**Hand-over after the customer visit: robotic lawn mower**

The customer makes cordless garden tools and supplies several retail chains, each under its own label. The chains now want a robotic mower for family gardens of up to 1,200 m² that keeps inside a boundary wire and recharges itself. Planned volume is 30,000 a year. The customer has its own tool room and assembly line but no paint line. Each chain wants its own body colour and a place for its name.

What it has to do:
- Run 3 hours on a charge and climb 20 degrees.
- Cut at least 200 mm wide, at 20 to 60 mm height in 5 mm steps, set from above without tools.
- Notice a garden chair before touching it, and turn away if it does touch. Go home in rain. Be visible at dusk.
- Meet the safety standard for robotic mowers, EN 50636-2-107. The customer's own target is blades at rest within 2 seconds of a lift or a press on the stop control.
- Live outdoors all season and be hosed down: IP45.

What it has to fit:
- Their 20 V, 5 Ah battery pack: 100 x 74 x 46 mm, 0.7 kg, with slots for three contact blades 6 mm apart. A dealer must be able to change it.
- Their charging dock: a tongue 90 mm wide enters the middle of the nose. Its two contacts are 26 mm apart and 108 mm above the lawn, and give 3 A.

Limits:
- At most 700 mm long, 520 mm wide and 280 mm high, for narrow corners and low benches.
- At most 12 kg. People will pick it up by its body, whatever the manual says.

Factory cost should stay near €180 without the dock. They would rather drop a comfort feature than miss that figure.

---

**What the lawn and the slope ask**

I size the drive at the 12 kg limit, or 118 N. On 20 degrees, with a rolling coefficient of 0.1, the mower needs 118 x (0.34 + 0.094) = 51 N. On two 220 mm wheels that is 2.8 N m each. A 42 mm brushless gearmotor with a 120:1 planetary head is rated at 3 N m and peaks at 5, so it climbs straight up without living on its peak. At 30 rpm the mower does 0.35 m/s.

Shorted windings alone would only slow a stopped mower to a creep on that slope, where it could run into a child below. Each gearmotor therefore has a spring brake behind its motor, 37 mm across and 18 mm long, that closes when its current is off. The slope asks 118 x 0.34 x 0.11 / 2 = 2.2 N m of each wheel, and up to about 2.5 of one when the mower stands aslant. The brake's 0.03 N m holds 3.6 through the gearhead, and stays under the gearhead's peak of 5.

With a 220 mm cut that sweeps 0.22 x 0.35 x 3,600 = 277 m² an hour, or 830 m² a charge. Recharging 5 Ah at 3 A takes about two hours, so four cycles a day sweep about 3,300 m². That leaves room for the overlap of a mower that wanders. The pack averages 18 V over a discharge and holds 18 x 5 = 90 Wh, so three hours allow a mean of 30 W.

**Two driven wheels, two casters**

Four driven wheels would grip better, but two more gearmotors don't fit the cost. Two rear wheels drive and steer, and the nose rolls on casters. A single caster would be cheaper, but the mower's tipping line would then pass about 110 mm from the centre of mass that I estimate below, against about 175 mm with two. So I use two, 288 mm apart, which also leave the middle of the nose to the dock.

The large wheels earn their place under the body. The motor trough lies 33 mm below the axle and the rim of the battery hatch reaches 17 mm lower, 60 mm above the lawn; apart from the casters and the cutting unit, only thin walls and finger teeth hang lower. With 160 mm wheels the hatch would run at 30 mm and drag through grass cut at 60.

The gearmotors lie end to end across the tub, with the battery behind them. I estimate the centre of mass about 100 mm ahead of the axle and 120 mm up. It then stays ahead of the wheels on the climb.

Each output shaft is 12 mm thick and also runs in a 6901 bearing in a glass-filled nylon mount. With the whole 118 N on one wheel, 38 mm outboard of that bearing, bending is 4.5 N m and the stress 26 MPa. A sintered steel hub carries the torque from the shaft's flat into the plastic wheel.

**Changing the cut while the dock stays put**

Raising the whole chassis would be simple, but it would lift the contacts away from the dock's 108 mm. Only the cutting unit moves. A motor for the height is the comfort feature I drop for cost; a hand dial does it.

The blade motor stands upright in a carrier that slides in a tapered guide, engaged over 55 mm at the lowest cut. Three lugs rest on three cam ramps. Three ramps leave each less than 120 degrees, so the cam turns 96 degrees for the 40 mm. A dial directly on the cam would have only 12 degrees a step; through a 24-tooth pinion and a 72-tooth ring gear it has 36. The deck's 11 N on a lead of 150 mm ask 0.26 N m at the cam and 0.09 at the dial, before friction.

Because the lugs only rest there, the deck can ride up at least another 7 mm over a bump. At the 60 mm cut the carrier's top then stands at 203 mm, just under the lid. That sets the height of the control deck.

The disc sits directly on the motor shaft, so there is no belt to clog. A 60 W motor at 2,300 rpm gives 0.25 N m and moves the tips at 26.5 m/s. A rigid bar would pass a stone's blow to the shaft, so three small blades swing on shouldered screws. Each weighs about 5 g and pulls with 26 N. The guard travels with the deck and ends 5 mm below the blades at every height. Its front is a comb with 8 mm gaps.

**A body that feels a bump and a lift**

Sensing a bump from motor current would need a hard push first. Instead the shell floats on four coil-spring posts and gives about 5 mm; a magnet in its nose tells Hall sensors. Solid stops take over at about 7 mm, or 9 at the tail, because at peak torque the drives push with 2 x 5 / 0.11 = 91 N. Pushed sideways at the nose, the shell can swing on to about 16 mm by my estimate. That stays open: the nose bracket needs side stops, or the posts must be shown to bear it. The contacts sit on the chassis and don't float.

For a lift, each caster drops 10 mm and takes a magnet from its switch. The rear posts stand on sprung plungers, so the tail of the shell rises 8 mm before the wheels leave the lawn. Wire clips bar the balls of the posts in their sockets, so the shell can carry the mower.

The stop button's magnet holds two Hall switches. If either lets go, or their lead breaks, a latch shorts the blade motor's windings without the processor. Coils in the nose read the boundary wire, two ultrasonic transducers look ahead, six LEDs light the nose, and two electrodes on top feel rain.

**Keeping water out, and what the moulds ask**

A tub and lid form one sealed room. A 3.8 mm silicone cord in a 3 mm groove is squeezed by 21%, under 14 screws. Rubber bellows close the gap round the moving deck, caps close the caster towers, and a membrane plug lets the room breathe. The battery sits in its own bay outside, behind a gasketed hatch with four screws.

At 30,000 a year nearly all the plastic is injection moulded, coloured through. The tub is ABS, since the shell shades it. The lid and upper shell are ASA for the sun. Brackets, mounts and carrier are PA6-GF30. The top cover is a separate moulding, so a chain's colour is a change of granulate, and the surround has a recess for its name.

The skirt takes the knocks and is PP, in an impact copolymer because plain PP is brittle in frost. The grade must also be stabilised against sunlight, which isn't specified yet. It shrinks unlike ASA. Over the 472 mm between the farthest screws I estimate a scatter of 1.4 mm either way. The skirt's wells for the cover's screws are therefore slots pointing to the middle of the pattern. Each screw has 0.9 mm either way along its slot, 1.8 for the pair.

Blades and contacts are stamped, caster pins are cold headed, and foam and films are cut on steel-rule dies.

**Cables, assembly, service**

The blade motor's lead has a turn of slack for the deck's travel. The shell's cable and the charging leads plug into two sockets on the lid, so the shell lifts off and unplugs.

The tub takes drive units, bellows, guide, cam and cutting unit, then casters, boards and post brackets. With the lid off, the deck's weight turns the cam to the 20 mm stop. The lid therefore goes on with its dial at 20, and its lip centres it before the pointed gear teeth meet. Disc and wheels follow, then the shell and its four clips. The front clips go in through the nose slot. Blades and battery come last, and both change from below.

**Check against the brief**

- Three hours: needs a mean draw of no more than 30 W, including the current that keeps the wheel brakes open; to be tested. 1,200 m²: met by the sum above if a charge lasts that long.
- 20 degrees: torque met by calculation. Straight up it asks 2.8 N m of the rated 3, even at 12 kg. Aslant, one wheel asks about 2.8 at the estimated 10.8 kg, and would ask 3.1 at 12. Grip needs a friction of about 0.6, and at least as much to stand braked with the nose downhill, where the rear wheels carry less; both to be tested on wet grass. If it slips, the wheels need deeper lugs.
- Cut: met, 220 mm wide against 200, 20 to 60 mm in nine positions, no tools.
- Size: met, 630 x 464 x 251 mm against 700 x 520 x 280. Mass: met, 10.8 kg by estimate against 12.
- Lifting by the body: provided for by the clips at the posts; to be tested.
- Pack and dock: met; the pack has 100.5 x 74.5 x 46.5 mm of room, the 90 mm tongue a slot about 120 mm wide, and contact faces 12 mm wide stand 26 mm apart across the 108 mm height.
- Boundary wire, obstacles, rain and light: provided; sensing range to be tested.
- Two-second stop, EN 50636-2-107 and IP45: to be tested.
- Chain colours, name and no paint line: met by the through-coloured top cover and the surround's recess.
- €180: not costed; a priced parts list is due before release. The hand dial, passive casters and through-coloured mouldings serve it; the two wheel brakes add to it.

A weak spot still open: a lid fitted with the dial off 20 would mistime the height. The dial needs a pin that holds it at 20 until the lid is on.

design.py (build123d, millimetres) builds the pieces and their assembly, and ends with product, the parts list, where each made piece names the folder of its shop programs. Its other words: bodies: what moves as one, the first standing still; joins: how the copies of a body hold; joints: a tree, each at 0 in the pose drawn; stops: copies that meet at the end of a range; loops: pins that close a linkage; couples: gears, screws, belts and cables; followers: pushed along until they touch; rolls: how it runs on the floor; springs: their two ends; cables: drawn only; order: each copy with the way it comes from, and how far; show: about six seconds of the product at work; along: threaded on before the wire is fixed; slings: cloth or cord fast to two bodies; yearly: how many are made in a year; spec: the ratings, loads, sizes and flows of such a product; drives: what moves each axis. Part 1 of 4:

FILE: design.py
"""Robotic lawn mower for 1,200 m2: a sealed chassis on two drive wheels and two casters, under a floating shell."""
from bisect import bisect
from functools import cache
from itertools import accumulate
from math import acos, asin, atan2, cos, degrees, hypot, pi, radians, sin, tan

from build123d import *
from build123d.topology import SkipClean

# x is to the mower's left, the nose points to -y, and the origin lies on the lawn under the middle of the axle.

# ---------------------------------------------------------------- features that many pieces share
CUT_OUT = Mode.SUBTRACT
BASE = (Align.CENTER, Align.CENTER, Align.MIN)
PILOT = {2.2: 1.7, 2.9: 2.3, 3.5: 2.8, 4.2: 3.3, 4.8: 3.8, 6.3: 4.8}  # cored holes for thread-forming screws
CLEAR = {2.2: 2.4, 2.9: 3.2, 3: 3.4, 3.5: 3.9, 4: 4.5, 4.2: 4.6, 4.8: 5.3, 6.3: 6.8}


def both(points):
    """The points of the left side and their mirror images."""
    return [(side * p[0], *p[1:]) for p in points for side in (1, -1)]


def whole(half):
    """An outline from its left half."""
    return [*half, *((-p[0], *p[1:]) for p in half[::-1] if p[0])]


def polar(r, angle):
    return r * cos(radians(angle)), r * sin(radians(angle))


def outline(points, radius=0, grow=0):
    """A flat face with round corners; a third number gives a corner its own radius."""
    with BuildSketch(mode=Mode.PRIVATE) as sketch:
        Polygon(*[p[:2] for p in points], align=None)
        for p in points:
            if r := p[2] if len(p) > 2 else radius:
                fillet(sketch.vertices().sort_by_distance((p[0], p[1], 0))[0], r)
        if grow:
            offset(amount=grow, kind=Kind.INTERSECTION)
    return sketch.face()


def oblong(x, y0, y1, radius=0):
    """A rectangle that reaches x to each side."""
    return outline(whole([(x, y0), (x, y1)]), radius)


def slab(face, root, tip, draft=0.5, plane=Plane.XY):
    """The face laid at the height root and drawn to the height tip, narrowing by the draft."""
    face = plane.offset(root) * (face if (face.normal_at().Z > 0) == (tip > root) else -face)
    way = plane.z_dir * (tip - root)
    return Solid.extrude_taper(face, way, draft) if draft else Solid.extrude(face, way)


def pin(d, root, tip, draft=0.6):
    """A round boss or cored hole, d across at its tip and wider toward its root."""
    way = Plane((0, 0, tip), z_dir=(0, 0, 1 if root > tip else -1), x_dir=(1, 0, 0))
    length = abs(root - tip)
    return Solid.make_cone(d / 2, d / 2 + length * tan(radians(draft)), length, way) if draft else Solid.make_cylinder(d / 2, length, way)


def turned(profile, radius=0):
    """The (r, z) profile revolved about z."""
    return Solid.revolve(Plane.XZ * outline(profile, radius), 360, Axis.Z)


def solid(shape):
    return max(shape.solids(), key=lambda s: s.volume)


def drawn_out(body, length):
    """A body that is round about z, made oblong: so much longer along x."""
    end = Pos(length / 2, 0) * body.split(Plane.YZ)
    return solid(end + Solid.extrude(end.faces().sort_by(Axis.X)[0], (-length, 0, 0)) + end.mirror(Plane.YZ))


def paired(solids):
    return [*solids, *(s.mirror(Plane.YZ) for s in solids)]


SIDE = Plane.YZ                                       # sketches in (y, z), drawn along x
FRONT = Plane(origin=(0, 0, 0), x_dir=(1, 0, 0), z_dir=(0, -1, 0))  # sketches in (x, z), drawn toward the nose

# ---------------------------------------------------------------- the skin of the floating shell
SKIN, SKIRT_WALL = 3.0, 3.5  # walls of the shell mouldings
SEAT, SEAT_BACK = 3.3, 6.5   # a black moulding's flange lies this deep under the grey cover
SEAM = 0.3                  # half the gap between two mouldings
SKIRT_Z = 57
HOOD_STEP, HOOD_STATION = 4, 2
# Stations of the left half, nose to tail: foot of the skirt, lip, crease, shoulder, crown, edge of the surround
STATIONS = [
    ((0, -473), (0, -472, 74), (0, -469, 85), (0, -465, 153), (0, -428, 185), (0, -385, 205)),
    ((50, -470), (50, -469, 74), (49, -466, 85), (48, -462, 154), (48, -425, 187), (50, -382, 207)),
    ((94, -463), (94, -462, 74), (93, -459, 85), (90, -453, 157), (91, -417, 192), (88, -372, 211)),
    ((134, -447), (133, -446, 74), (132, -443, 85), (128, -436, 158), (118, -400, 192), (99, -353, 217)),
    ((171, -420), (170, -419, 74), (168, -416, 85), (163, -410, 160), (138, -376, 196), (104, -335, 222)),
    ((201, -384), (200, -383, 74), (196, -381, 86), (189, -375, 163), (155, -346, 202), (109, -315, 226)),
    ((219, -337), (217, -337, 74), (211, -335, 88), (206, -331, 167), (166, -312, 206), (114, -290, 229)),
    ((227, -285), (224, -285, 75), (216, -284, 91), (212, -283, 173), (170, -273, 211), (118, -258, 232)),
    ((230, -238), (225, -237, 78), (214, -238, 96), (208, -240, 182), (168, -232, 216), (121, -222, 235)),
    ((231, -203), (221, -199, 91), (205, -201, 111), (194, -204, 193), (160, -198, 221), (117, -190, 238)),
    ((232, -172), (214, -171, 124), (189, -172, 154), (177, -174, 204), (144, -168, 228), (104, -160, 240)),
    ((232, -140), (209, -141, 178), (177, -142, 198), (165, -143, 214), (130, -138, 235), (93, -132, 241)),
    ((232, -105), (205, -106, 216), (168, -107, 224), (155, -107, 230), (124, -102, 241), (91, -98, 244)),
    ((231, -60), (201, -60, 238), (163, -60, 241), (150, -60, 243), (121, -57, 246), (90, -55, 246)),
    ((229, -10), (198, -12, 244), (160, -12, 245), (147, -12, 246), (118, -13, 248), (88, -14, 248)),
    ((224, 42), (195, 38, 235), (151, 30, 242), (139, 27, 244), (113, 20, 247), (85, 14, 248)),
    ((212, 95), (188, 84, 209), (138, 68, 238), (127, 61, 241), (103, 46, 246), (78, 33, 248)),
    ((178, 138), (163, 121, 190), (114, 96, 237), (106, 85, 241), (86, 65, 246), (64, 46, 249)),
    ((112, 160), (108, 137, 183), (72, 104, 237), (68, 92, 240), (55, 72, 245), (40, 51, 250)),
    ((0, 168), (0, 144, 181), (0, 106, 238), (0, 94, 241), (0, 74, 246), (0, 54, 250)),
]
# The surround at the same stations: outer edge of its top, inner edge of its top, foot of its slope
SURROUND = [
    ((0, -373, 224), (0, -311, 233), (0, -279, 218)), ((47, -370, 224), (30, -310, 233), (24, -279, 218)),
    ((80, -361, 225), (54, -306, 233), (43, -277, 218)), ((94, -346, 226), (68, -299, 233), (54, -273, 218)),
    ((101, -331, 227), (77, -289, 233), (62, -266, 218)), ((106, -313, 229), (83, -277, 234), (67, -258, 218)),
    ((111, -289, 231), (88, -260, 235), (70, -246, 219)), ((115, -258, 234), (93, -237, 236), (72, -226, 220)),
    ((118, -222, 237), (93, -212, 238), (72, -204, 221)), ((114, -190, 240), (88, -186, 240), (72, -182, 222)),
    ((101, -161, 242), (81, -158, 242), (71, -156, 223)), ((90, -133, 243), (78, -131, 243), (71, -130, 224)),
    ((88, -98, 245), (77, -98, 245), (70, -98, 226)), ((87, -55, 247), (76, -55, 247), (69, -55, 228)),
    ((85, -14, 249), (74, -14, 249), (67, -16, 229)), ((82, 13, 249), (72, 10, 249), (64, 5, 229)),
    ((75, 31, 249), (66, 26, 249), (58, 17, 229)), ((62, 43, 250), (55, 35, 250), (49, 24, 229)),
    ((39, 48, 251), (35, 39, 251), (31, 27, 229)), ((0, 51, 251), (0, 41, 251), (0, 28, 229)),
]
# (station, mm up the skin from the crease): the grey cover's lower edge and the end of the flange under it; the width of the surround's flange
COVER_EDGE = [(0, 90), (0.6, 89), (1, 84), (1.4, 70), (1.8, 54), (2.2, 51), (3, 52), (4, 55), (5, 59), (5.7, 63), (6, 60), (6.4, 46), (6.8, 35), (7.3, 33), (8, 34), (8.5, 33), (9, 37), (10, 34), (11, 19), (12, 12), (13, 9), (16, 9), (19, 9)]
SKIRT_FLANGE = [(0, 115), (1.2, 115), (2.4, 80), (3.5, 73), (5, 77), (6, 86), (7, 108), (7.7, 112), (9, 88), (10, 58), (11, 43), (12, 37), (14, 34), (15, 31), (16, 19), (17, 19), (18, 31), (19, 33)]
SURROUND_FLANGE = [(0, 23), (0.7, 23), (1.2, 8), (5, 9), (7.5, 23), (9, 23), (11, 12), (13, 14), (14, 23), (14.6, 23), (16, 8), (19, 8)]
LAST = len(STATIONS) - 1
STEPS = sorted({*(k / 4 for k in range(37)), *(k / 2 for k in range(2 * LAST + 1)), *(HOOD_STATION + k / 20 for k in (-3, -2, -1, 1, 2, 3))})
RAILS = 26
UP, ACROSS = Vector(0, 0, 1), Plane.YZ


def fair(points):
    """A smooth line through one point of each station, square to the centre plane at both ends."""
    points = [Vector(*p) for p in points]
    flip = lambda some: [Vector(-p.X, p.Y, p.Z) for p in some]
    line = Edge.make_spline(flip(points[5:0:-1]) + points + flip(points[-2:-7:-1]), parameters=list(range(-5, LAST + 6))).geom_adaptor()
    return cache(lambda u: Vector(line.Value(u)))


def table(rows, u):
    """The value at u, on a curve through the rows that never overshoots them."""
    rates = [(b[1] - a[1]) / (b[0] - a[0]) for a, b in zip(rows, rows[1:])]
    slopes = [0, *(2 * p * q / (p + q) if p * q > 0 else 0 for p, q in zip(rates, rates[1:])), 0]
    k = min(max(bisect([r[0] for r in rows], u) - 1, 0), len(rows) - 2)
    h = rows[k + 1][0] - rows[k][0]
    t = min(max((u - rows[k][0]) / h, 0), 1)
    return (1 + 2 * t) * (1 - t) ** 2 * rows[k][1] + t * (1 - t) ** 2 * h * slopes[k] + t * t * (3 - 2 * t) * rows[k + 1][1] + t * t * (t - 1) * h * slopes[k + 1]


FOOT = fair([(*s[0], SKIRT_Z) for s in STATIONS])
LIP, CREASE, SHOULDER, CROWN, OPENING = (fair([s[k] for s in STATIONS]) for k in range(1, 6))
BROW, BRIM, WELL_FOOT = (fair([s[k] for s in SURROUND]) for k in range(3))


def flank(u, v):
    """The skin from the crease (v = 0) round the shoulder to the surround (v = 1): a cubic B-spline."""
    q = SHOULDER(u)
    poles = [CREASE(u), q + (CREASE(u) - q) * 0.25, q, q + (CROWN(u) - q) * 0.3, CROWN(u), OPENING(u)]
    knots, k = [0, 0, 0, 0, 0.36, 0.56, 1, 1, 1, 1], 3 + (v > 0.36) + (v > 0.56)
    d = [tuple(p) for p in poles[k - 3:k + 1]]
    for r in (1, 2, 3):
        for j in range(3, r - 1, -1):
            t = (v - knots[j + k - 3]) / (knots[j + 1 + k - r] - knots[j + k - 3])
            d[j] = [a + (b - a) * t for a, b in zip(d[j - 1], d[j])]
    return Vector(*d[3])


@cache
def girth(u):
    points = [flank(u, k / 30) for k in range(31)]
    return [0, *accumulate((b - a).length for a, b in zip(points, points[1:]))]


def share(u, s):
    """v at s mm from the crease; a negative s counts back from the surround."""
    run = girth(u)
    s += run[-1] * (s < 0)
    k = min(bisect(run, s) - 1, 29)
    return (k + (s - run[k]) / (run[k + 1] - run[k])) / 30


@cache
def outward(u, v):
    return (flank(u + 0.01, v) - flank(u - 0.01, v)).cross(flank(u, v + 0.001) - flank(u, v - 0.001)).normalized()


def skin(u, v, depth=0.0):
    """A point at that depth under the skin. The hood lies lower between its two creases, which fade out toward the nose."""
    hood = HOOD_STEP * table([(HOOD_STATION - 0.1, 1), (HOOD_STATION + 0.05, 0)], u) * table([(0.4, 0), (0.75, 0.75), (1, 1)], v)
    return flank(u, v) - outward(u, v) * (depth + hood)


def run(u, s0, s1, depth, count=2):
    v0, v1 = share(u, s0), share(u, s1)
    return [skin(u, v0 + (v1 - v0) * k / (count - 1), depth) for k in range(count)]


def under(u, lines, k, wall):
    """The point one wall under line k, mitred between the facets on either side of it."""
    way = lines[k](u + 0.01) - lines[k](u - 0.01)
    normals = [way.cross(b(u) - a(u)).normalized() for a, b in zip(lines[max(k - 1, 0):k + 1], lines[max(k, 1):k + 2])]
    return lines[k](u) - (normals[0] + normals[-1]) * (wall / (1 + normals[0].dot(normals[-1])))


def chain(*parts):
    """Points and smooth runs, joined by straight runs."""
    parts = [p if isinstance(p, list) else [p] for p in parts]
    runs = [r for a, b in zip(parts, parts[1:]) for r in (a, [a[-1], b[0]])] + [parts[-1]]
    return [r for r in runs if len(r) > 1]


def rail(points, steps):
    ends = [Vector(points[1].X / (steps[1] - steps[0]), 0, 0), Vector(-points[-2].X / (steps[-1] - steps[-2]), 0, 0)]
    points = [Vector(0, p.Y, p.Z) if k in (0, len(points) - 1) else p for k, p in enumerate(points)]
    return Edge.make_spline(points, ends, parameters=steps, scale=False)


def swept(section, capped=False):
    """The solid that section(u), a list of runs, sweeps round the shell. capped: its first and last point draw flat lids."""
    sections, faces = [section(u) for u in STEPS], []
    for k, first in enumerate(sections[0]):
        rails = [rail([s[k][j] for s in sections], STEPS) for j in range(len(first))]
        faces.append(Face.make_surface_from_curves(*rails) if len(rails) == 2 else Shell.make_loft([Wire([r]) for r in rails]).face())
    faces += [f.mirror(ACROSS) for f in faces]
    for k in (0, -1) if capped else ():
        rim = rail([s[k][k] for s in sections], STEPS)
        faces.append(Face(Wire([rim, rim.mirror(ACROSS)])))
    return Solid(Shell(faces)).fix()


def skirt_section(u):
    """Outside and inside of the black shell, each from its foot to the end of its flange."""
    edge, lines = table(COVER_EDGE, u) - SEAM, [FOOT, LIP, CREASE, lambda w: flank(w, 0.02)]
    end = table(SKIRT_FLANGE, u)
    foot, lip, crease = (under(u, lines, k, SKIRT_WALL) for k in range(3))
    foot += (lip - foot) * ((SKIRT_Z - foot.Z) / (lip.Z - foot.Z))
    inner = run(u, 0, edge - 2, SKIRT_WALL, RAILS)
    inner = [p + (crease - inner[0]) * (1 - k / (RAILS - 1)) for k, p in enumerate(inner)]
    return (chain(FOOT(u), LIP(u), run(u, 0, edge, 0, RAILS), run(u, edge + 2, end, SEAT, RAILS), skin(u, share(u, end + 1), SEAT_BACK)),
            chain(FOOT(u), foot, lip, inner, run(u, edge + 1, end + 1, SEAT_BACK, RAILS)))


def cover_section(u):
    """Outside and inside of the grey cover, from its lower edge to the surround."""
    edge = table(COVER_EDGE, u) + SEAM
    outer = run(u, edge, -SEAM, 0, RAILS)
    return [outer], chain(outer[0], run(u, edge + 2, -SEAM - 2, SKIN, RAILS), outer[-1])


def surround_section(u):
    """Outside and inside of the surround, from the end of its flange to the foot of its slope."""
    wide, lines = table(SURROUND_FLANGE, u), [BROW, BRIM, WELL_FOOT]
    flange = run(u, -wide, -2, SEAT, 3)
    brow = BROW(u) + (BRIM(u) - BROW(u)).normalized() * 2 - UP * SKIN
    return (chain(flange, skin(u, 1), BROW(u), BRIM(u), WELL_FOOT(u)),
            chain(flange[0], flange[0] - UP * (SKIN - 0.1), run(u, 2 - wide, -0.5, SEAT_BACK, 3), brow, under(u, lines, 1, SKIN), under(u, lines, 2, SKIN), WELL_FOOT(u)))


def ring(section):
    return swept(lambda u: [r for side in section(u) for r in side])


# ---------------------------------------------------------------- the pieces of the shell
ARCH = [(-119, 48), (-129, 80), (-133, 110), (-130, 142), (-121, 170), (-103, 196), (-76, 218), (-44, 231), (-10, 235), (20, 231), (48, 220), (74, 204), (96, 189), (120, 179), (150, 176)]  # the edge has no inward return, which the core could not leave
NOSE_SLOT = [(56, 92, 9), (64, 104, 12), (50, 132, 10)]
TAIL_WINDOW = [(121, 40), (118, 177), (94, 210, 14), (0, 216, 600)]
VENT_BEVEL = 2.4
VENTS = [[(-317, 152), (-286, 155), (-278, 139), (-299, 138)], [(-280, 156), (-252, 159), (-250, 143), (-270, 139)], [(-245, 160), (-209, 165), (-219, 148), (-243, 144)]]
POD = Pos(151, -356, 203) * Rot(0, 0, -17)   # the middle of the left transducer; the pods look inward
POD_LEAN = 88  # two degrees of draft on the face of a pod
POD_FACE = POD * Rot(POD_LEAN, 0, 0)         # z looks out of the pod, whose face leans back for draft
POD_ROWS = [(0, 23, 16, 19, 15, 10), (32, 23, 16, 19, 16, 10), (41, 23, 15.8, 18.4, 15, 10), (48, 22.8, 15.5, 16.8, 12.6, 10),
            (62, 22, 15, 10, 2, 9), (78, 19, 13, -1, -14, 8)]  # back, half widths, top inside and outside, radius
SCOOP = [(-11, -21, 6), (50, -25), (50, 30), (-28, 30)]
SLEEVE_HOLE = 22
COVER_SCREWS = [(0.9, 104), (7.6, 101), (11.8, 26), (14.4, 22)]  # station, mm up the skin
SURROUND_SCREWS = [(0.45, -13), (8.3, -13), (14.3, -13)]
GRIP_SCREWS, GRIP_HALF, GRIP_NOTCH_Y, GRIP_LAND, GRIP_BEVEL = [(18.5, 17)], 56, 81, 1.6, 6
BOSS_DROP, WELL_FLOOR = 15, 2.4
WELL_SLOT = 1.4  # the skirt shrinks unlike the cover, so its wells for the cover and their screw holes are so much longer than wide
POST_RISE, SOCKET_D, SOCKET_Z, TUBE_DROP = 47, 15, (-2.9, 8), 8  # from a post's foot to its ball; the socket, and how far its tube reaches below the ball
LOCK_WIRE, LOCK_HOLE, LOCK_HALF, LOCK_DROP = 2, 2.6, 4.4, 4.6  # the legs of a clip pass under the ball on both sides of its neck
POSTS = both([(96, 64, 105), (66, -404, 114)])
SIDE_STOP = (15.8, 1.2)  # reach and thickness of a rib on each rear tube, which meets the tub's flange before the tips of the clip can
PANEL_SCREWS, PANEL_LUG_T = both([(48, 111, 206), (126, 118, 183)]), 2.8
LAMP_Z, LAMP_HALF, LAMP_H, LAMP_BACK_Y = 213, 77, 10, -360
LAMP_X = [-58.5 + 23.4 * k for k in range(6)]
LAMP_SCREWS = both([(23.4, 0)])
MAGNET_AT, TAIL_MAGNET_AT, MAGNET_D, MAGNET_H = (0, -326, 172), (15, 85, 172.5), 12, 5  # they tell of a bump, and of a lifted tail
MAGNET_GRIP = 0.22  # the foot of the tail's well is so much tighter than its magnet
BADGE_Y, BADGE = -340, [(-54, -7), (50, -7), (54, 7), (-50, 7)]
RIB_PITCH, RIB_ANGLE = 3.6, 135
SKIRT_GATE_Y, COVER_GATE_X, PANEL_GATE_Y = -472.85, 214.27, 155.9  # small flats at which the gates are trimmed


def sites(screws):
    """Where the screws under the cover stand: a point of the skin and its normal."""
    left = [(skin(u, share(u, s)), outward(u, share(u, s))) for u, s in screws]
    return [(Vector(side * p.X, p.Y, p.Z), Vector(side * n.X, n.Y, n.Z)) for p, n in left for side in (1, -1)]


def site_over(x, y):
    u, v = min(((u / 10, v / 40) for u in range(10 * LAST) for v in range(16, 40)), key=lambda w: hypot(flank(*w).X - abs(x), flank(*w).Y - y))
    return skin(u, v), outward(u, v)


def below(body, p, n, depth):
    return body.split(Plane(p - n * depth, z_dir=n), keep=Keep.BOTTOM)


def bosses(screws):
    """Screw bosses under the skin, and their pilot holes."""
    at = sites(screws)
    return ([below(Pos(p) * pin(7.2, 8, -BOSS_DROP), p, n, SKIN / 2) for p, n in at],
            [Pos(p) * pin(PILOT[3.5], -BOSS_DROP - 1, -4) for p, n in at])


def wells(screws, slot=0):
    """Cups in a flange that take those bosses, and their hollows with the screw's hole. Slots point to the middle of the pattern, and their flanks centre the piece."""
    at, floor = sites(screws), -BOSS_DROP - WELL_FLOOR
    cup, places = pin(12.6, 8, floor, 1), [Pos(p) for p, n in at]
    hollow = turned([(0, floor - 1), (CLEAR[3.5] / 2, floor - 1), (CLEAR[3.5] / 2, -BOSS_DROP), (3.9, -BOSS_DROP), (4.4, 8), (0, 8)])
    if slot:
        middle_y = sum(p.Y for p, n in at) / len(at)
        cup, hollow = drawn_out(cup, slot), drawn_out(hollow, slot)
        places = [Pos(p) * Rot(0, 0, degrees(atan2(p.Y - middle_y, p.X))) for p, n in at]
    return [below(place * cup, p, n, (SEAT + SEAT_BACK) / 2) for place, (p, n) in zip(places, at)], [place * hollow for place in places]


def arch_cut():
    with BuildSketch(mode=Mode.PRIVATE) as arch:
        with BuildLine():
            Spline(*ARCH)
            Polyline(ARCH[-1], (230, ARCH[-1][1]), (230, 30), (ARCH[0][0], 30), ARCH[0])
        make_face()
    flare = Pos(0, 0, 1.5) * arch.face().scale(1.02)
    return Solid.make_loft([(SIDE.offset(104) * Pos(0, -1.5) * arch.face()).outer_wire(), (SIDE.offset(260) * flare).outer_wire()], ruled=True)


def nose_slot():
    return slab(outline(whole(NOSE_SLOT), grow=3), 486, 448, 7, FRONT)


def tail_window():
    return slab(outline(whole(TAIL_WINDOW)), -70, -230, 0, FRONT)


def under_tail(body, x, y, depth=SKIRT_WALL / 2):
    """What lies of the body so deep under the skirt's skin, where the tail slopes over x, y."""
    u, t = min(((k / 20, j / 20) for k in range(340, 20 * LAST) for j in range(20)), key=lambda w: hypot(*tuple(LIP(w[0]) * (1 - w[1]) + CREASE(w[0]) * w[1] - Vector(x, y))[:2]))
    fall = LIP(u) - CREASE(u)
    return below(body, LIP(u) - fall * t, fall.cross(LIP(u + 0.01) - LIP(u - 0.01)).normalized(), depth)


def panel_bosses():
    """Four bosses for the rear panel, the upper pair with webs, and their pilot holes."""
    posts, pilots = [], []
    web = slab(oblong(1, -6, 12), 32, 0) & slab(outline([(-2, 2), (2, 2), (9, 12), (12, 12), (12, 32), (-7, 32)]), -5, 5, 0, SIDE)
    for (x, y, z), boss in zip(PANEL_SCREWS[::2], (solid(pin(7.2, 40, 0) + web), pin(7.2, 40, 0))):
        posts.append(under_tail(Pos(x, y, z) * boss, x, y))
        pilots.append(under_tail(Pos(x, y, z) * pin(PILOT[3.5] - 0.2, -1, 22), x, y, SKIRT_WALL - 0.7))
    return paired(posts), paired(pilots)


def tail_well():
    """A well that holds the tail's magnet just above the lid, and its hollow with a groove that drains it."""
    x, y, z = TAIL_MAGNET_AT
    p, n = site_over(x, y)
    well = below(Pos(x, y) * pin(MAGNET_D + 5, p.Z + 8, z - 1.5), p, n, (SEAT + SEAT_BACK) / 2)
    return well, Pos(x, y) * solid(pin(MAGNET_D - MAGNET_GRIP, p.Z + 8, z) + Pos(MAGNET_D / 2 - 0.3, 0) * pin(2.4, p.Z + 8, z - 3))


def make_skirt():
    cups, hollows = wells(COVER_SCREWS, WELL_SLOT)
    grip_cups, grip_hollows = wells(GRIP_SCREWS)
    posts, pilots = panel_bosses()
    well, bore = tail_well()
    with SkipClean(), BuildPart() as part:
        add(ring(skirt_section))
        add(paired([arch_cut()]) + [nose_slot()], mode=CUT_OUT)
        add(tail_window(), mode=CUT_OUT)
        add(cups + grip_cups + posts + [well])
        add(hollows + grip_hollows + pilots + [bore, slab(oblong(40, 50, 70), -SKIRT_GATE_Y, 480, 0, FRONT)], mode=CUT_OUT)
    return part.part


def pod(wall=0.0):
    """The left sensor pod, or with a wall the room in it."""
    wires = []
    for k, (back, foot, top, inner, outer, r) in enumerate(POD_ROWS):
        drop = wall * (1.25 if k > 1 else 1)
        section = outline([(wall - foot, -43), (foot - wall, -43), (top - wall, outer - drop, r - wall), (wall - top, inner - drop, r - wall)])
        wires.append((POD_FACE * Pos(0, 0, -(back or wall)) * section).outer_wire())
    return Solid.make_loft(wires, ruled=True)


def scoop(wall=0.0):
    """The hollow that clears the left transducer's beam, or with a wall the lining round it."""
    return POD_FACE * Solid.extrude(Pos(0, 0, -wall) * outline(SCOOP, grow=wall), Vector(0, -6, 86))


@cache
def under_cover():
    """All that lies under the middle of the cover's wall."""
    def section(u):
        top = [skin(u, 0.46 + 0.53 * k / (RAILS - 1), SKIN / 2) for k in range(RAILS)]
        return chain(top, Vector(top[-1].X, top[-1].Y, 140), Vector(top[0].X, top[0].Y, 140), top[0])
    return swept(section)


@cache
def pod_bodies():
    """The pods above the cover, and the scoops' linings under it."""
    return paired([solid(pod() - under_cover())]), paired([solid(scoop(SKIN) & under_cover())])


def socket_tubes():
    """Tubes that reach down to the four posts, and their bores, in which three ribs back the socket."""
    tubes, bores = [], []
    for x, y, z in POSTS[::2]:
        p, n = site_over(x, y)
        ball, top = z + POST_RISE, p.Z + 15
        tube, slope = pin(SOCKET_D + 4.4, top, ball - TUBE_DROP), tan(radians(0.5))
        if y > 0:
            (reach, thickness), stop_end = SIDE_STOP, ball - TUBE_DROP + 1
            plan = outline([(-reach, -thickness / 2), (0, -thickness / 2), (0, thickness / 2), (-reach, thickness / 2)], grow=(top - stop_end) * slope)
            tube = solid(tube + slab(plan, top, stop_end))
        tubes.append(below(Pos(x, y) * tube, p, n, SKIN / 2))
        rib_end = ball + SOCKET_Z[1]
        ribs = [Rot(0, 0, a) * slab(outline([(5, -0.6), (9, -0.6), (9, 0.6), (5, 0.6)], grow=(top - rib_end) * slope), top, rib_end) for a in (0, 120, 240)]
        bore = pin(SOCKET_D - 2 * (top - ball) * slope, ball - TUBE_DROP - 1, top, 0.5)
        bores.append(below(Pos(x, y) * solid(bore - ribs), p, n, SKIN + 0.7))
    return paired(tubes), paired(bores)


def lock_places():
    """The clips go in along their y axes: the rear pair from the sides, the front pair from the nose."""
    return [Pos(x, y, z + POST_RISE - LOCK_DROP) * Rot(0, 0, 0 if y < 0 else 90 if x > 0 else -90) for x, y, z in POSTS]


def lock_holes():
    """Where the drill enters each tube for the legs of its clip, which have room to spread. The front tubes are drilled from behind."""
    entries = [place * Rot(0, 0, 180 * (place.position.Y < 0)) for place in lock_places()]
    return [entry * Pos(side * (LOCK_HALF + (LOCK_HOLE - LOCK_WIRE) / 2), -SOCKET_D / 2 - 2, 0) * Rot(-90, 0, 0) for entry in entries for side in (1, -1)]


def vent_cuts():
    """Each vent opens outward with a bevel all round."""
    cuts = []
    for vent in VENTS:
        middle = sum((Vector(0, y, z) for y, z in vent), Vector()) / len(vent)
        u, v = min(((k / 10, j / 50) for k in range(60, 95) for j in range(5, 25)), key=lambda w: hypot(flank(*w).Y - middle.Y, flank(*w).Z - middle.Z))
        p, n = flank(u, v), outward(u, v)
        rim = lambda grow: [edge @ 0 for edge in (SIDE * outline(vent, grow=grow)).outer_wire().order_edges()]
        laid = lambda grow, height: [q + Vector((height + (p - q).dot(n)) / n.X, 0, 0) for q in rim(grow)]
        rows = [laid(-0.5, -8), laid(-0.2, -SKIN + 0.4), laid(VENT_BEVEL, 1), [q + Vector(228, 0, 0) for q in rim(VENT_BEVEL + 0.4)]]
        cuts.append(Solid.make_loft([Wire.make_polygon(row) for row in rows], ruled=True))
    return cuts


def sleeve_hole():
    return POD_FACE * pin(SLEEVE_HOLE, 4, -SKIN - 1, 0)


def grip_notch():
    return slab(outline(whole([(GRIP_HALF + 1, GRIP_NOTCH_Y, 10), (GRIP_HALF + 14, 112)])), 255, 228, 1)


def grip_bevel():
    """The hollow that leads down to the notch."""
    front = GRIP_NOTCH_Y - grip_plane().origin.Y + 1
    plan = whole([(GRIP_HALF, front, 9), (GRIP_HALF + 13, front + 31)])
    return Solid.make_loft([(grip_plane().offset(z) * outline(plan, grow=grow)).outer_wire() for z, grow in ((-2.6, 0), (0.8, GRIP_BEVEL + 1.5))], ruled=True)


def make_top_cover(drilled=True):
    pods, linings = pod_bodies()
    posts, pilots = bosses(COVER_SCREWS + SURROUND_SCREWS)
    tubes, bores = socket_tubes()
    with SkipClean(), BuildPart() as part:
        add(ring(cover_section))
        add(linings)
        add(paired([scoop()]), mode=CUT_OUT)
        add(pods)
        add(paired([pod(SKIN)]), mode=CUT_OUT)
        add(posts + tubes)
        add(pilots + bores + paired(vent_cuts()) + [grip_notch(), slab(outline([(-330, 110), (-250, 110), (-250, 140), (-330, 140)]), COVER_GATE_X, 220, 0, SIDE)], mode=CUT_OUT)
        add(grip_bevel(), mode=CUT_OUT)
        if drilled:
            add(paired([sleeve_hole()]) + [hole * pin(LOCK_HOLE, 0, SOCKET_D + 4, 0) for hole in lock_holes()], mode=CUT_OUT)
    return part.part


@cache
def brow_net():
    return [BROW(u / 10) + (BRIM(u / 10) - BROW(u / 10)) * (k / 16) for u in range(76) for k in range(17)]


def brow_z(x, y):
    """The height of the surround's top."""
    near = sorted((hypot(p.X - abs(x), p.Y - y), p.Z) for p in brow_net() if abs(p.Y - y) < 8)[:4]
    return sum(z / (d + 0.01) for d, z in near) / sum(1 / (d + 0.01) for d, z in near)


@cache
def brow_grooves():
    """The slanting grooves of the ribbed front, which stop short of its edges, and the recess for the name plate."""
    across = lambda u, mm, a, b: a(u) + (b(u) - a(u)).normalized() * mm
    edge = [across(u / 2, 6 + 0.5 * u, BROW, BRIM) for u in range(14)] + [across(u / 2, 3, BRIM, BROW) for u in range(13, -1, -1)]
    half = [(p.X, p.Y) for p in edge]
    patch = outline(half + [(-x, y) for x, y in half[-2:0:-1]]) - Pos(0, BADGE_Y) * outline(BADGE, grow=1.5)
    way, grooves = Vector(*polar(1, RIB_ANGLE)), []
    for k in range(-36, 37):
        start = Vector(0, -320) + UP.cross(way) * (k * RIB_PITCH)
        crossing = patch & Edge.make_line(start - way * 170, start + way * 170)
        for line in [e for e in crossing.edges() if e.length > 5] if crossing else []:
            a, middle, b = (p + UP * brow_z(p.X, p.Y) for p in (line @ 0, line @ 0.5, line @ 1))
            sag = UP * (middle.Z - (a.Z + b.Z) / 2) / 2
            vee = Wire.make_polygon([a + sag + UP * z + UP.cross(way) * w for w, z in ((-1.7, 1.1), (1.7, 1.1), (0, -0.9))])
            grooves.append(Solid.extrude(Face(vee), b - a))
    rise = degrees((brow_z(0, BADGE_Y + 7) - brow_z(0, BADGE_Y - 7)) / 14)
    return grooves + [Pos(0, BADGE_Y, brow_z(0, BADGE_Y)) * Rot(rise, 0, 0) * slab(outline(BADGE, grow=0.8), 2, -0.7, 20)]


def lamp_slot():
    return Pos(0, 0, LAMP_Z) * slab(oblong(LAMP_HALF + 0.6, -LAMP_H / 2 - 0.6, LAMP_H / 2 + 0.6, LAMP_H / 2), 392, 358, 0.8, FRONT)


def magnet_stub():
    x, y, z = MAGNET_AT
    top = brow_z(x, y)
    bore = turned([(0, z - 1), (MAGNET_D / 2, z - 1), (MAGNET_D / 2, z + MAGNET_H), (5.2, z + MAGNET_H), (4.7, top - 4.5), (0, top - 4.5)])
    return Pos(x, y) * pin(MAGNET_D + 3, top - 1.9, z), Pos(x, y) * bore


def make_surround():
    cups, hollows = wells(SURROUND_SCREWS)
    stub, bore = magnet_stub()
    with SkipClean(), BuildPart() as part:
        add(ring(surround_section))
        add(cups + [stub])
        add(hollows + [bore, lamp_slot()] + brow_grooves(), mode=CUT_OUT)
    return part.part


def grip_plane():
    u, s = LAST - 0.35, GRIP_SCREWS[0][1]
    p, n = skin(u, share(u, s)), outward(LAST, share(LAST, s))
    return Plane(origin=(0, p.Y, p.Z), x_dir=(1, 0, 0), z_dir=(0, n.Y, n.Z))


def make_rear_insert():
    posts, pilots = bosses(GRIP_SCREWS)
    plate = grip_plane().offset(-2) * outline(whole([(GRIP_HALF - 3, -7.5, 7), (GRIP_HALF + 3, 6.4, 1)]))
    top = grip_plane().offset(1.2) * outline(whole([(GRIP_HALF - 3, -7.5, 7), (GRIP_HALF + 3, 4.9, 1)]), grow=-0.5)
    with BuildPart() as part:
        loft([plate, Pos(0, 0, GRIP_LAND) * plate, top], ruled=True)
        add(posts)
        add(pilots, mode=CUT_OUT)
    return part.part


PANEL_ROWS = [(70, 120, 155, 22), (167, 117, 146, 20), (178, 116.5, 145, 6), (220, 85, 117.6, 6)]  # height, half width, rear face, corner radius
PANEL_CROWN, PANEL_WALL, PANEL_BUMPER = 6, 2.7, 1.6
PANEL_EDGE = [(95, 170, 4), (134, 74, 18), (170, 73.3), (170, 222), (112, 222), (112, 174, 6)]
BUMPER = [(130, 60), (130, 98), (101, 98, 5), (97, 120, 6)]
BUMPER_BAND = [(80, 176), (107, 176), (137, 98, 6), (170, 98), (170, 60), (80, 60)]  # it runs on up the edge of each cheek
LABEL_FIELD, LABEL_CELLS, LABEL_RIB = (92, 130, 153), 8, 1.6
PANEL_STOP_X, PANEL_STOP_Y, PANEL_STOP_Z = 40, 134, (78, 112)


def panel_body(inset=0.0):
    wires = []
    for z, half, rear, r in PANEL_ROWS:
        half, rear = half - inset * (1.15 if z > 170 else 1), rear - inset * (1.12 if z > 170 else 1)
        with BuildSketch(Plane.XY.offset(z), mode=Mode.PRIVATE) as plan:
            with BuildLine():
                ThreePointArc((half, rear - PANEL_CROWN), (0, rear), (-half, rear - PANEL_CROWN))
                Polyline((-half, rear - PANEL_CROWN), (-half - 2, 60), (half + 2, 60), (half, rear - PANEL_CROWN))
            make_face()
            fillet(plan.vertices().group_by(Axis.Y)[-1], r - inset)
        wires.append(plan.sketch.face().outer_wire())
    return Solid.make_loft(wires, ruled=True)


def panel_edge():
    return slab(outline(PANEL_EDGE), -150, 150, 0, SIDE)


def panel_top():
    return slab(outline([(-150, 60), (150, 60), (150, 190), *((x, z - 0.6, *r) for x, z, *r in whole(TAIL_WINDOW[2:])[:3]), (-150, 190)]), -50, -180, 0, FRONT)


def panel_lugs():
    """Two gusseted lugs under its top, and one outside each cheek."""
    (x, y, z), (out_x, out_y, out_z) = PANEL_SCREWS[::2]
    upper = slab(outline([(y - 7, z + 0.1 - PANEL_LUG_T), (135, z - 0.25 - PANEL_LUG_T), (135, z + 6), (120.4, z + 6), (120.4, z + 0.06), (y - 7, z - 0.12)]), 0, 70, 0, SIDE)
    upper &= Pos(x, 0) * slab(outline(whole([(9, y - 8), (11, 136)])), z - 6, z + 9, 0)
    webs = [slab(outline([(x + side * 7 - 0.8, y - 5), (x + side * 7 + 0.8, y - 5), (x + side * 7 + 1.2, 140), (x + side * 7 - 1.2, 140)]), z - 25, z, 0)
            & slab(outline([(y - 5, z - 1), (y - 5, z - 3.5), (140, z - 24), (140, z - 1)]), 0, 70, 0, SIDE) for side in (1, -1)]
    lower = slab(outline([(108, out_y - 6), (out_x + 5, out_y - 6), (out_x + 4.6, out_y + 4.5, 3), (108, out_y + 12)]), out_z - 5, out_z + 2, 0)
    lower &= slab(outline([(out_y - 7, out_z + 0.06), (out_y + 13, out_z - 0.14), (out_y + 13, out_z + 0.14 - PANEL_LUG_T), (out_y - 7, out_z - 0.06 - PANEL_LUG_T)]), 100, 140, 0, SIDE)
    return paired([*(solid(lug & panel_body(PANEL_WALL / 2)) for lug in (upper, *webs)), solid(lower - panel_body(PANEL_WALL / 2))])


def make_rear_panel(drilled=True):
    half, low, high = LABEL_FIELD
    pitch = 2 * half / LABEL_CELLS
    cells = [Pos(pitch * (k + 0.5) - half, 0) * slab(oblong((pitch - LABEL_RIB) / 2, low, high, 1.5), -155, -135, 1, FRONT) for k in range(LABEL_CELLS)]
    stop = slab(outline([(PANEL_STOP_X - 0.9, PANEL_STOP_Y), (PANEL_STOP_X + 0.9, PANEL_STOP_Y), (PANEL_STOP_X + 1.2, 160), (PANEL_STOP_X - 1.2, 160)]), 60, 150, 0)
    stop &= slab(outline([(PANEL_STOP_Y, PANEL_STOP_Z[0]), (160, PANEL_STOP_Z[0] - 0.4), (160, PANEL_STOP_Z[1] + 20), (PANEL_STOP_Y, PANEL_STOP_Z[1])]), 0, 70, 0, SIDE)
    with BuildPart() as part:
        add(panel_body())
        add(solid(panel_body(-PANEL_BUMPER) & slab(outline(whole(BUMPER), grow=1.8), -70, -170, 2, FRONT)))
        add(solid(panel_body(-PANEL_BUMPER) & slab(outline(BUMPER_BAND), -150, 150, 0, SIDE)))
        add([solid(cell - panel_body(0.6)) for cell in cells], mode=CUT_OUT)
        add(panel_body(PANEL_WALL), mode=CUT_OUT)
        add(panel_edge(), mode=Mode.INTERSECT)
        add(panel_top(), mode=Mode.INTERSECT)
        add(slab(oblong(60, 60, 90), -PANEL_GATE_Y, -170, 0, FRONT), mode=CUT_OUT)
        add(panel_lugs())
        # two ribs meet the tub after 9 mm, and take the drive's thrust off the lugs
        add(paired([solid(stop & panel_body(PANEL_WALL / 2))]))
        if drilled:
            with Locations(*PANEL_SCREWS):
                add(pin(CLEAR[3.5], 1, -PANEL_LUG_T - 1, 0), mode=CUT_OUT)
    return part.part


LAMP_ARC, LAMP_LEAN = [(-88, -364), (-58, -376), (0, -380), (58, -376), (88, -364)], 0.5
DOME_R, DOME_H = 7, 1.5
LAMP_BOARD, TRAY_WALL, TRAY_DEPTH = (75, 6), 1.6, 5.6


def lamp_front(back):
    """All that lies behind the lens's face, which follows the surround."""
    with BuildSketch(mode=Mode.PRIVATE) as plan:
        with BuildLine():
            Spline(*LAMP_ARC)
            Polyline(LAMP_ARC[-1], (88, -340), (-88, -340), LAMP_ARC[0])
        make_face()
    return Solid.extrude(Pos(0, back - 8 * LAMP_LEAN, -8) * plan.face(), Vector(0, 16 * LAMP_LEAN, 16))


def lamp_domes():
    """A shallow lens before each LED."""
    arc = Edge.make_spline([Vector(*p) for p in LAMP_ARC])
    places = [min((k / 400 for k in range(401)), key=lambda t: abs((arc @ t).X - x)) for x in LAMP_X]
    dome = Pos(0, 0, DOME_H - DOME_R) * Solid.make_sphere(DOME_R, angle1=degrees(asin(1 - (DOME_H + 0.4) / DOME_R)))
    return [Plane(arc @ t, z_dir=(arc % t).cross(Vector(0, LAMP_LEAN, 1))) * dome for t in places]


def tray_plan(grow=0.0):
    x, z = (half + 0.3 + grow for half in LAMP_BOARD)
    return oblong(x, -z, z, 2 + grow)


def make_headlight_lens():
    with BuildPart() as part:
        add(slab(oblong(LAMP_HALF + 0.15, -LAMP_H / 2 - 0.15, LAMP_H / 2 + 0.15, LAMP_H / 2 - 0.4), -LAMP_BACK_Y, 390, 0.5, FRONT))
        add(lamp_front(0), mode=Mode.INTERSECT)
        add(lamp_domes())
        # a tray round the board holds the resin that pots it
        add(slab(tray_plan(TRAY_WALL), TRAY_WALL - LAMP_BACK_Y, -LAMP_BACK_Y - TRAY_DEPTH, 1, FRONT))
        add(slab(tray_plan(0.1), -LAMP_BACK_Y - TRAY_DEPTH, -LAMP_BACK_Y, 1, FRONT), mode=CUT_OUT)
        for x0, x1 in ((-LAMP_HALF + 1.6, -25.8), (-21, 21), (25.8, LAMP_HALF - 1.6)):
            room = slab(outline([(x0, -3.4), (x1, -3.4), (x1, 3.4), (x0, 3.4)], 2.4), -LAMP_BACK_Y - 1, 390, 0.5, FRONT)
            add(solid(room & lamp_front(2.4)), mode=CUT_OUT)
        for x, z in LAMP_SCREWS:
            add(FRONT * Pos(x, z) * pin(PILOT[2.2], -LAMP_BACK_Y - 1, -LAMP_BACK_Y + 14), mode=CUT_OUT)
    return part.part


TRANSDUCER_D, TRANSDUCER_H = 16, 11


def make_transducer_sleeve():
    r, seat = TRANSDUCER_D / 2 - 0.1, SLEEVE_HOLE / 2
    with BuildPart() as part:
        add(turned([(r, 1), (seat + 1.2, 1), (seat + 1.7, 0), (seat, 0), (seat, -SKIN), (seat + 0.8, -SKIN), (seat - 0.8, -6), (seat - 1, -11.5), (5.5, -11.5), (5.5, 1 - TRANSDUCER_H), (r, 1 - TRANSDUCER_H)]))
    return part.part


# ---------------------------------------------------------------- chassis
AXLE_Z, WALL, TUB_DRAFT = 110, 3.5, 1
RIM_Z, FLOOR_Z, SUMP_Z, BAY_Z, GUARD_WALL_Z = 150, 114, 77, 128, 47  # undersides: front floor, motor trough, battery bay
TUB_HALF, NECK_HALF, SHOULDER_Y, TAIL_Y, NOSE_Y, STEP_Y = 141, 66, 40, 126, -372, -37
TUB_PLAN = whole([(NECK_HALF, TAIL_Y, 10), (NECK_HALF, SHOULDER_Y, 9), (TUB_HALF, SHOULDER_Y, 7.5), (TUB_HALF, -268, 20), (166, -293, 15), (166, -346, 15), (120, NOSE_Y, 20)])
GROOVE_W, GROOVE_DEPTH, FLANGE_W, CORD_D = 4.6, 3, 7.2, 3.8

LID_EARS = [(77.5, 106, 0), (128, 51.5, 90), (152.5, -52, 0), (152.5, -150, 0), (152.5, -245, 0), (148.5, -369, -60), (30, -383.5, -90)]  # x, y, the way the ear points
CASTER_AT, TRAIL, ROLLER_D, ROLLER_W = (144, -320), 22, 90, 45.6
TOWER_Z = (109, 136)
DIAL_Y, MODULE, PINION_TEETH, RING_TEETH = -205, 1.5, 24, 72
DECK_Y = DIAL_Y + MODULE * (RING_TEETH - PINION_TEETH) / 2
DECK_HOLE_R = 52
GUIDE_SCREWS = [polar(65, 45 + 90 * k) for k in range(4)]
MOUNT_HOLE_D, MOUNT_BOLTS = 50.6, [(x, y) for x in (25, -25) for y in (22, -22)]
WALL_X = TUB_HALF - (RIM_Z - AXLE_Z) * tan(radians(TUB_DRAFT))
BAY = (NECK_HALF - 4, SHOULDER_Y + 7.6, TAIL_Y - 4)
HATCH_SCREWS, HATCH_POST_Z = both([(55.8, 55), (55.8, 115)]), 116
PACK, PACK_Y, PACK_LEAD = (100, 74, 46), 84.8, (0, 64)
BOARD_T = 1.6
MAIN_Z, MAIN_PLAN, MAIN_SCREWS = 137, (57, -50, 116), both([(51, -44), (40, 51), (40, 109)])
SENSOR_Z, SENSOR_PLAN, SENSOR_SCREWS = 151, (133.5, -346, -312), both([(98, -328), (36, -328)])
NOSE_SCREWS = both([(25, -357), (80, -355)])
BRACKET_SCREWS = both([(13.5, -38)])  # from the rear post
RIB, RIB_H, DECK_WALL_R, CRADLE_X, FLOOR_CROSS_Y = 2.4, 15, 74, (48, 78), (-262, -76)
FLOOR_RIBS = [((112, -370), (112, -35)), ((DECK_WALL_R + 1, DECK_Y), (TUB_HALF - 2.4, DECK_Y)), ((58, -370), (58, DECK_Y - 49)), ((30, DECK_Y + 69), (30, -35)), ((112, CASTER_AT[1]), (163.6, CASTER_AT[1])), ((CASTER_AT[0], -281), (CASTER_AT[0], -357))]
GEARHEAD_D = 42
FIN_X, FIN = (12, 37, 62), [(49, 72), (65, 48), (72, 48)]
NUT_POCKET, NUT_POCKET_Z, HATCH_BOSS_D = 7.3, 91, 9.2
PACK_GUIDE_Y, CONNECTOR_SCREWS, CONNECTOR_HOLE = (72, 98), both([(15.5, PACK_LEAD[1])]), 17  # the hole passes the lead's plug
MOUNT_WASHER = (4.3, 9, 0.8)


@cache
def tub_plan(grow=0.0):
    return outline(TUB_PLAN, grow=grow)


def ear_places():
    return [Pos(side * x, y) * Rot(0, 0, a if side > 0 else 180 - a) for x, y, a in LID_EARS for side in (1, -1)]


def ear():
    return outline([(-7, -4.6, 0), (4.6, -4.6), (4.6, 4.6), (-7, 4.6, 0)], 4.5)


def blind_boss(size, mouth, root, tip):
    """A boss from root to tip whose pilot hole opens at mouth and stays shut at the far end."""
    far = tip if abs(tip - mouth) > abs(root - mouth) else root
    way, floor = 1 if mouth > far else -1, 2 if size < 4 else 4
    return pin(2 * size + 0.6, root, tip), pin(PILOT[size] - 0.15, mouth + way, far + way * floor)


def fin(x, top):
    """One tooth of the comb that keeps fingers from the blades."""
    (front, _), (rear, tip) = FIN[0], FIN[-1]
    lean = (top - tip) * tan(radians(0.5))
    return solid(Pos(x, 0) * slab(oblong(1.1 + lean, front - 5, rear + 5), top, tip - 1) & slab(outline([(front, top), *FIN, (rear + 2 * lean, top)]), x - 3, x + 3, 0, SIDE))


def rib(a, b, root, tip):
    """A straight rib between two points of the plan."""
    way = Vector(*b) - Vector(*a)
    return Pos(*a) * Rot(0, 0, degrees(atan2(way.Y, way.X))) * slab(outline([(0, -RIB / 2), (way.length, -RIB / 2), (way.length, RIB / 2), (0, RIB / 2)]), root, tip)


def tub_ribs():
    """A wall round the cutting unit, the ribs of the floor, the cradles of the gearmotors, pockets for the lower nuts and washers of their mounts, and the battery's guides."""
    floor, top = FLOOR_Z + WALL - 1, FLOOR_Z + WALL + RIB_H
    wall = Pos(0, DECK_Y) * turned([(DECK_WALL_R, floor), (DECK_WALL_R + RIB, floor), (DECK_WALL_R + RIB - 0.2, top + 2), (DECK_WALL_R + 0.2, top + 2)])
    cradles = [solid(rib((x, STEP_Y + 2), (x, SHOULDER_Y - 3), SUMP_Z + WALL - 1, AXLE_Z - 10) - axle(1) * pin(GEARHEAD_D + 0.8, 0, TUB_HALF, 0)) for x in CRADLE_X]
    cross = [rib((-TUB_HALF + 2.4, y), (TUB_HALF - 2.4, y), floor, top) for y in FLOOR_CROSS_Y]
    cheeks = [side * MOUNT_BOLTS[0][0] + way * (NUT_POCKET + RIB) / 2 for side in (1, -1) for way in (1, -1)]
    pockets = [rib((WALL_X - WALL - 7, y), (WALL_X - WALL - 1.7, y), SUMP_Z + WALL - 1, NUT_POCKET_Z) for y in cheeks]
    pockets += [rib((WALL_X - WALL - 4, y), (WALL_X - 2, y), SUMP_Z + WALL - 1, AXLE_Z + dz - MOUNT_WASHER[1] / 2 - 0.1) for y, dz in MOUNT_BOLTS if dz < 0]
    guides = [rib((PACK[0] / 2 + 0.3, y), (BAY[0] + 1.5, y), BAY_Z + 1, SUMP_Z + 4) for y in PACK_GUIDE_Y]
    return [wall, *cross, *paired([*(rib(a, b, floor, top - 1) for a, b in FLOOR_RIBS), *cradles, *pockets, *guides])]


def make_tub():
    floor, trough = FLOOR_Z + WALL, SUMP_Z + WALL
    with BuildPart() as part:
        add(slab(tub_plan(), RIM_Z, GUARD_WALL_Z, TUB_DRAFT))
        # flange with the seal's groove, and the ears for the lid
        add(slab(tub_plan(FLANGE_W), RIM_Z, RIM_Z - GROOVE_DEPTH - 2.8, 0.6))
        with Locations(*ear_places()):
            add(slab(ear(), RIM_Z, RIM_Z - 4, 1))
            add(pin(8.2, RIM_Z - 1, RIM_Z - 17))
            add(pin(PILOT[4.2], RIM_Z + 1, RIM_Z - 15), mode=CUT_OUT)
        add(solid(slab(tub_plan(GROOVE_W), RIM_Z, RIM_Z - GROOVE_DEPTH, 0) - slab(tub_plan(), RIM_Z + 1, RIM_Z - 5, 0)), mode=CUT_OUT)
        # underside: free room for the casters, the cutting bay between two guard walls, and the battery bay
        add(slab(outline([(-400, 40), (-400, FLOOR_Z), (-248, FLOOR_Z), (-236, GUARD_WALL_Z), (-70, GUARD_WALL_Z), (STEP_Y, SUMP_Z), (140, SUMP_Z), (140, 40)]), -180, 180, 0, SIDE), mode=CUT_OUT)
        add(slab(oblong(TUB_HALF - 3.5, -400, STEP_Y + 0.7), 40, FLOOR_Z), mode=CUT_OUT)
        add(slab(outline(whole([(BAY[0] + 0.5, BAY[1] - 0.5, 2), (BAY[0] + 0.5, BAY[2] + 0.5, 6)])), SUMP_Z - 1, BAY_Z), mode=CUT_OUT)
        # the sealed room
        raised = [slab(oblong(200, -400, STEP_Y + WALL + 0.4), 70, floor), slab(oblong(NECK_HALF + 9, BAY[1] - WALL - 0.6, 150), 70, BAY_Z + WALL)]
        add(solid(slab(tub_plan(-WALL), RIM_Z, trough, TUB_DRAFT) - raised), mode=CUT_OUT)
        with Locations((0, DECK_Y)):
            add(pin(2 * DECK_HOLE_R, FLOOR_Z - 1, floor + 1, 1), mode=CUT_OUT)
        add(tub_ribs())
        # caster towers with two bearing seats each (608: 22 x 7)
        (low, high), seat = TOWER_Z, 10.96
        with Locations(*both([CASTER_AT])):
            add(turned([(0, low), (14, low), (14.2, FLOOR_Z), (14.2, floor), (13.9, high), (0, high)]))
            add(turned([(0, low), (seat, low), (seat, low + 7), (9.8, low + 7), (9.95, high - 7), (seat, high - 7), (seat, high), (0, high)]), mode=CUT_OUT)
        # bosses; those of the hatch are wide enough for an O-ring
        with Locations(*HATCH_SCREWS):
            add(pin(HATCH_BOSS_D, BAY_Z + 1, HATCH_POST_Z))
        rear = [(x + dx, y + dy) for x, y, z in POSTS[:2] for dx, dy in BRACKET_SCREWS]
        for points, size, mouth, root, tip in (
                ([(x, y + DECK_Y) for x, y in GUIDE_SCREWS], 3.5, floor, FLOOR_Z + 1, FLOOR_Z - 9),
                (NOSE_SCREWS, 4.2, FLOOR_Z, floor - 1, FLOOR_Z + 18),
                (rear, 4.2, SUMP_Z, trough - 1, SUMP_Z + 18),
                (MAIN_SCREWS[2:], 2.9, MAIN_Z, BAY_Z, MAIN_Z),
                (CONNECTOR_SCREWS, 2.2, BAY_Z, BAY_Z + 2, BAY_Z + 7.2),
                (HATCH_SCREWS, 3.5, HATCH_POST_Z, BAY_Z + 2.5, HATCH_POST_Z)):
            boss, pilot = blind_boss(size, mouth, root, tip)
            with Locations(*points):
                add(boss)
                add(pilot, mode=CUT_OUT)
        for points, top in ((SENSOR_SCREWS, SENSOR_Z), (MAIN_SCREWS[:2], MAIN_Z)):  # tall bosses, cored from below
            with Locations(*points):
                add(pin(6.4, floor - 1, top))
                add([pin(PILOT[2.9] - 0.2, top, top - 10), pin(2.6, FLOOR_Z, top - 12.5)], mode=CUT_OUT)
        with Locations(PACK_LEAD):
            add(pin(CONNECTOR_HOLE, BAY_Z + WALL + 1, BAY_Z - 1), mode=CUT_OUT)
        add(motor_holes(), mode=CUT_OUT)
    return part.part


def axle(side):
    """z runs outward along the axle, y up."""
    return Plane(origin=(0, 0, AXLE_Z), x_dir=(0, side, 0), z_dir=(side, 0, 0)).location


def motor_holes():
    holes = [pin(MOUNT_HOLE_D, TUB_HALF + 10, TUB_HALF - 6), *(Pos(*p) * pin(CLEAR[4], TUB_HALF + 10, TUB_HALF - 6) for p in MOUNT_BOLTS)]
    return [axle(side) * h for side in (1, -1) for h in holes]


CASTER_DROP, DROP_MAGNET = 10, (8, 4)  # a caster falls so far when it leaves the lawn, and takes its magnet, north up, from a Hall switch
TOWER_CAP_Z = (TOWER_Z[1] - 4.2, TOWER_Z[1] + CASTER_DROP + DROP_MAGNET[1] + 5.5)


def make_tower_cap():
    """Stretched 5% over a caster tower, it shuts the way through the bearings; the stem's end rises in its dome."""
    (low, high), step, bore, dome, wall = TOWER_CAP_Z, TOWER_Z[1] + 2, 13.3, 8.2, 1.8
    with BuildPart() as part:
        add(turned([(bore + 0.6, low), (bore + wall, low), (bore + wall - 0.2, step + wall, 2), (dome + wall, step + wall, 1), (dome + wall - 0.4, high + wall, 2.5), (0, high + wall),
                    (0, high), (dome - 0.4, high, 1), (dome, step, 1), (bore - 0.1, step, 0.6), (bore, low + 0.8)]))
    return part.part


def make_perimeter_seal():
    path = tub_plan(GROOVE_W / 2).outer_wire()
    with BuildPart() as part:
        with BuildSketch(Plane(origin=path @ 0, z_dir=path % 0)):
            Circle(CORD_D / 2)
        sweep(path=path)
    return part.part


LID_Z, LID_WALL, LID_LIP = 168, 3.5, 10
CONSOLE, CONSOLE_TOP = (88, -288, 39), [(-300, 212.5), (-146, 214), (-58, 223), (50, 223)]
DECK_Z, RAMP_Y, RAMP = 210, -146, 6.3  # the control deck is level round the dial and rises toward the keypad
DECK_PLAN = whole([(50, -57), (57, -272)])
PLATE, PLATE_T = (47, -261, -150), 2
PLATE_SCREWS = [(0, 13), (0, -13)]
DETENT_R, BALL_D, DETENT_FLOOR_Z, DETENT_TOP_Z, RING_TOP_Z = 19, 5, 200, 213.9, 213.5
DETENTS = both([(DETENT_R, 0)])
SHAFT_D, GEAR_Z, GEAR_H = 11, 184, 8
KEYS, WINDOW, OVERLAY = [(x, -77) for x in (-30, -10, 10, 30)], (36, -111, -92), (44, -120, -67)
DISPLAY_Z, DISPLAY_SCREWS = 202.6, both([(40, -115), (40, -72)])
# The stop button slides in greased guides of 36 mm, sealed by soft O-rings whose drag its springs overcome
STOP_Y, STOP_GUIDE_X, STOP_TRAVEL, STOP_FOOT_Z, STOP_TOP_Z, SLEEVE_Z = -17, 16, 6, 223, 250.5, (194, 232)
STOP_GUIDES, STOP_STEM_D, GLAND_D, GLAND_DEPTH = both([(STOP_GUIDE_X, STOP_Y)]), 9.5, 12.8, 1.9
STEM_DRAFT = 0.55  # of the stems and their guides alike
STOP_FOOT, STOP_TOP = whole([(28, 16, 6), (39, 3, 8), (41, -46, 2)]), whole([(18, 6, 6), (28, 0, 5), (22.5, -41, 2)])
STOP_FLOOR_Z = STOP_FOOT_Z - STOP_TRAVEL - 4  # room for dirt under the pressed button
STOP_DRAIN_X, DRAIN_HALF = 26, 5
LID_RIBS = [((96, -296), (96, 35)), *(((96, y), (TUB_HALF - 4.6, y)) for y in (-255, -200, -145, -55))]
RAIN_PINS = both([(7, 26.5)])
SOCKETS, SOCKET_THREAD, VENT_AT = both([(62, -303)]), 16, (116, -100)  # for the charging leads and for the shell's cable
LIFT_Z, LIFT_SCREWS = 160, [(x, TAIL_MAGNET_AT[1]) for x in (24, 48)]
RAMP_PLANE = Plane(origin=(0, RAMP_Y, DECK_Z), x_dir=(1, 0, 0), z_dir=(0, -sin(radians(RAMP)), cos(radians(RAMP))))


def console(inset=0.0):
    block = slab(oblong(CONSOLE[0] - inset, CONSOLE[1] + inset, CONSOLE[2] - inset, 25 - inset), LID_Z - 8, 230, 3)
    return solid(block & slab(outline([(-300, 150), *((y, z - inset) for y, z in CONSOLE_TOP), (50, 150)]), -90, 90, 0, SIDE))


def deck_hollows(grow=0.0):
    """The sunk control deck, the seat of the scale plate, the pocket of the stop button, and the channels that drain them through the console's front and back."""
    floor = [(-290, DECK_Z - grow), (RAMP_Y, DECK_Z - grow), (RAMP_Y + 100, DECK_Z - grow + 100 * tan(radians(RAMP))), (RAMP_Y + 100, 230), (-290, 230)]
    deck = slab(outline(DECK_PLAN, 17, grow), 226, 204, 20) & slab(outline(floor), -70, 70, 0, SIDE)
    seat = slab(oblong(PLATE[0] + 0.4 + grow, PLATE[1] - 0.4 - grow, PLATE[2] + 0.4 + grow, 13.4 + grow), DECK_Z + 1, DECK_Z - PLATE_T - grow, 2)
    front = slab(oblong(DRAIN_HALF + grow, CONSOLE[1] - 5, PLATE[1] + 6 + grow), 226, DECK_Z - PLATE_T - 0.5 - grow, 2)
    back = Pos(STOP_DRAIN_X, 0) * slab(oblong(DRAIN_HALF + grow, -grow, CONSOLE[2] + 5), 226, STOP_FLOOR_Z - 0.5 - grow, 2)
    return [solid(deck), seat, slab(outline(STOP_FOOT, grow=1.2 + grow), 226, STOP_FLOOR_Z - grow, 2), front, *paired([back])]


def on_ramp(half, y0, y1, radius, grow=0.0):
    along = lambda y: (y - RAMP_Y) / cos(radians(RAMP))
    return oblong(half + grow, along(y0) - grow, along(y1) + grow, radius)
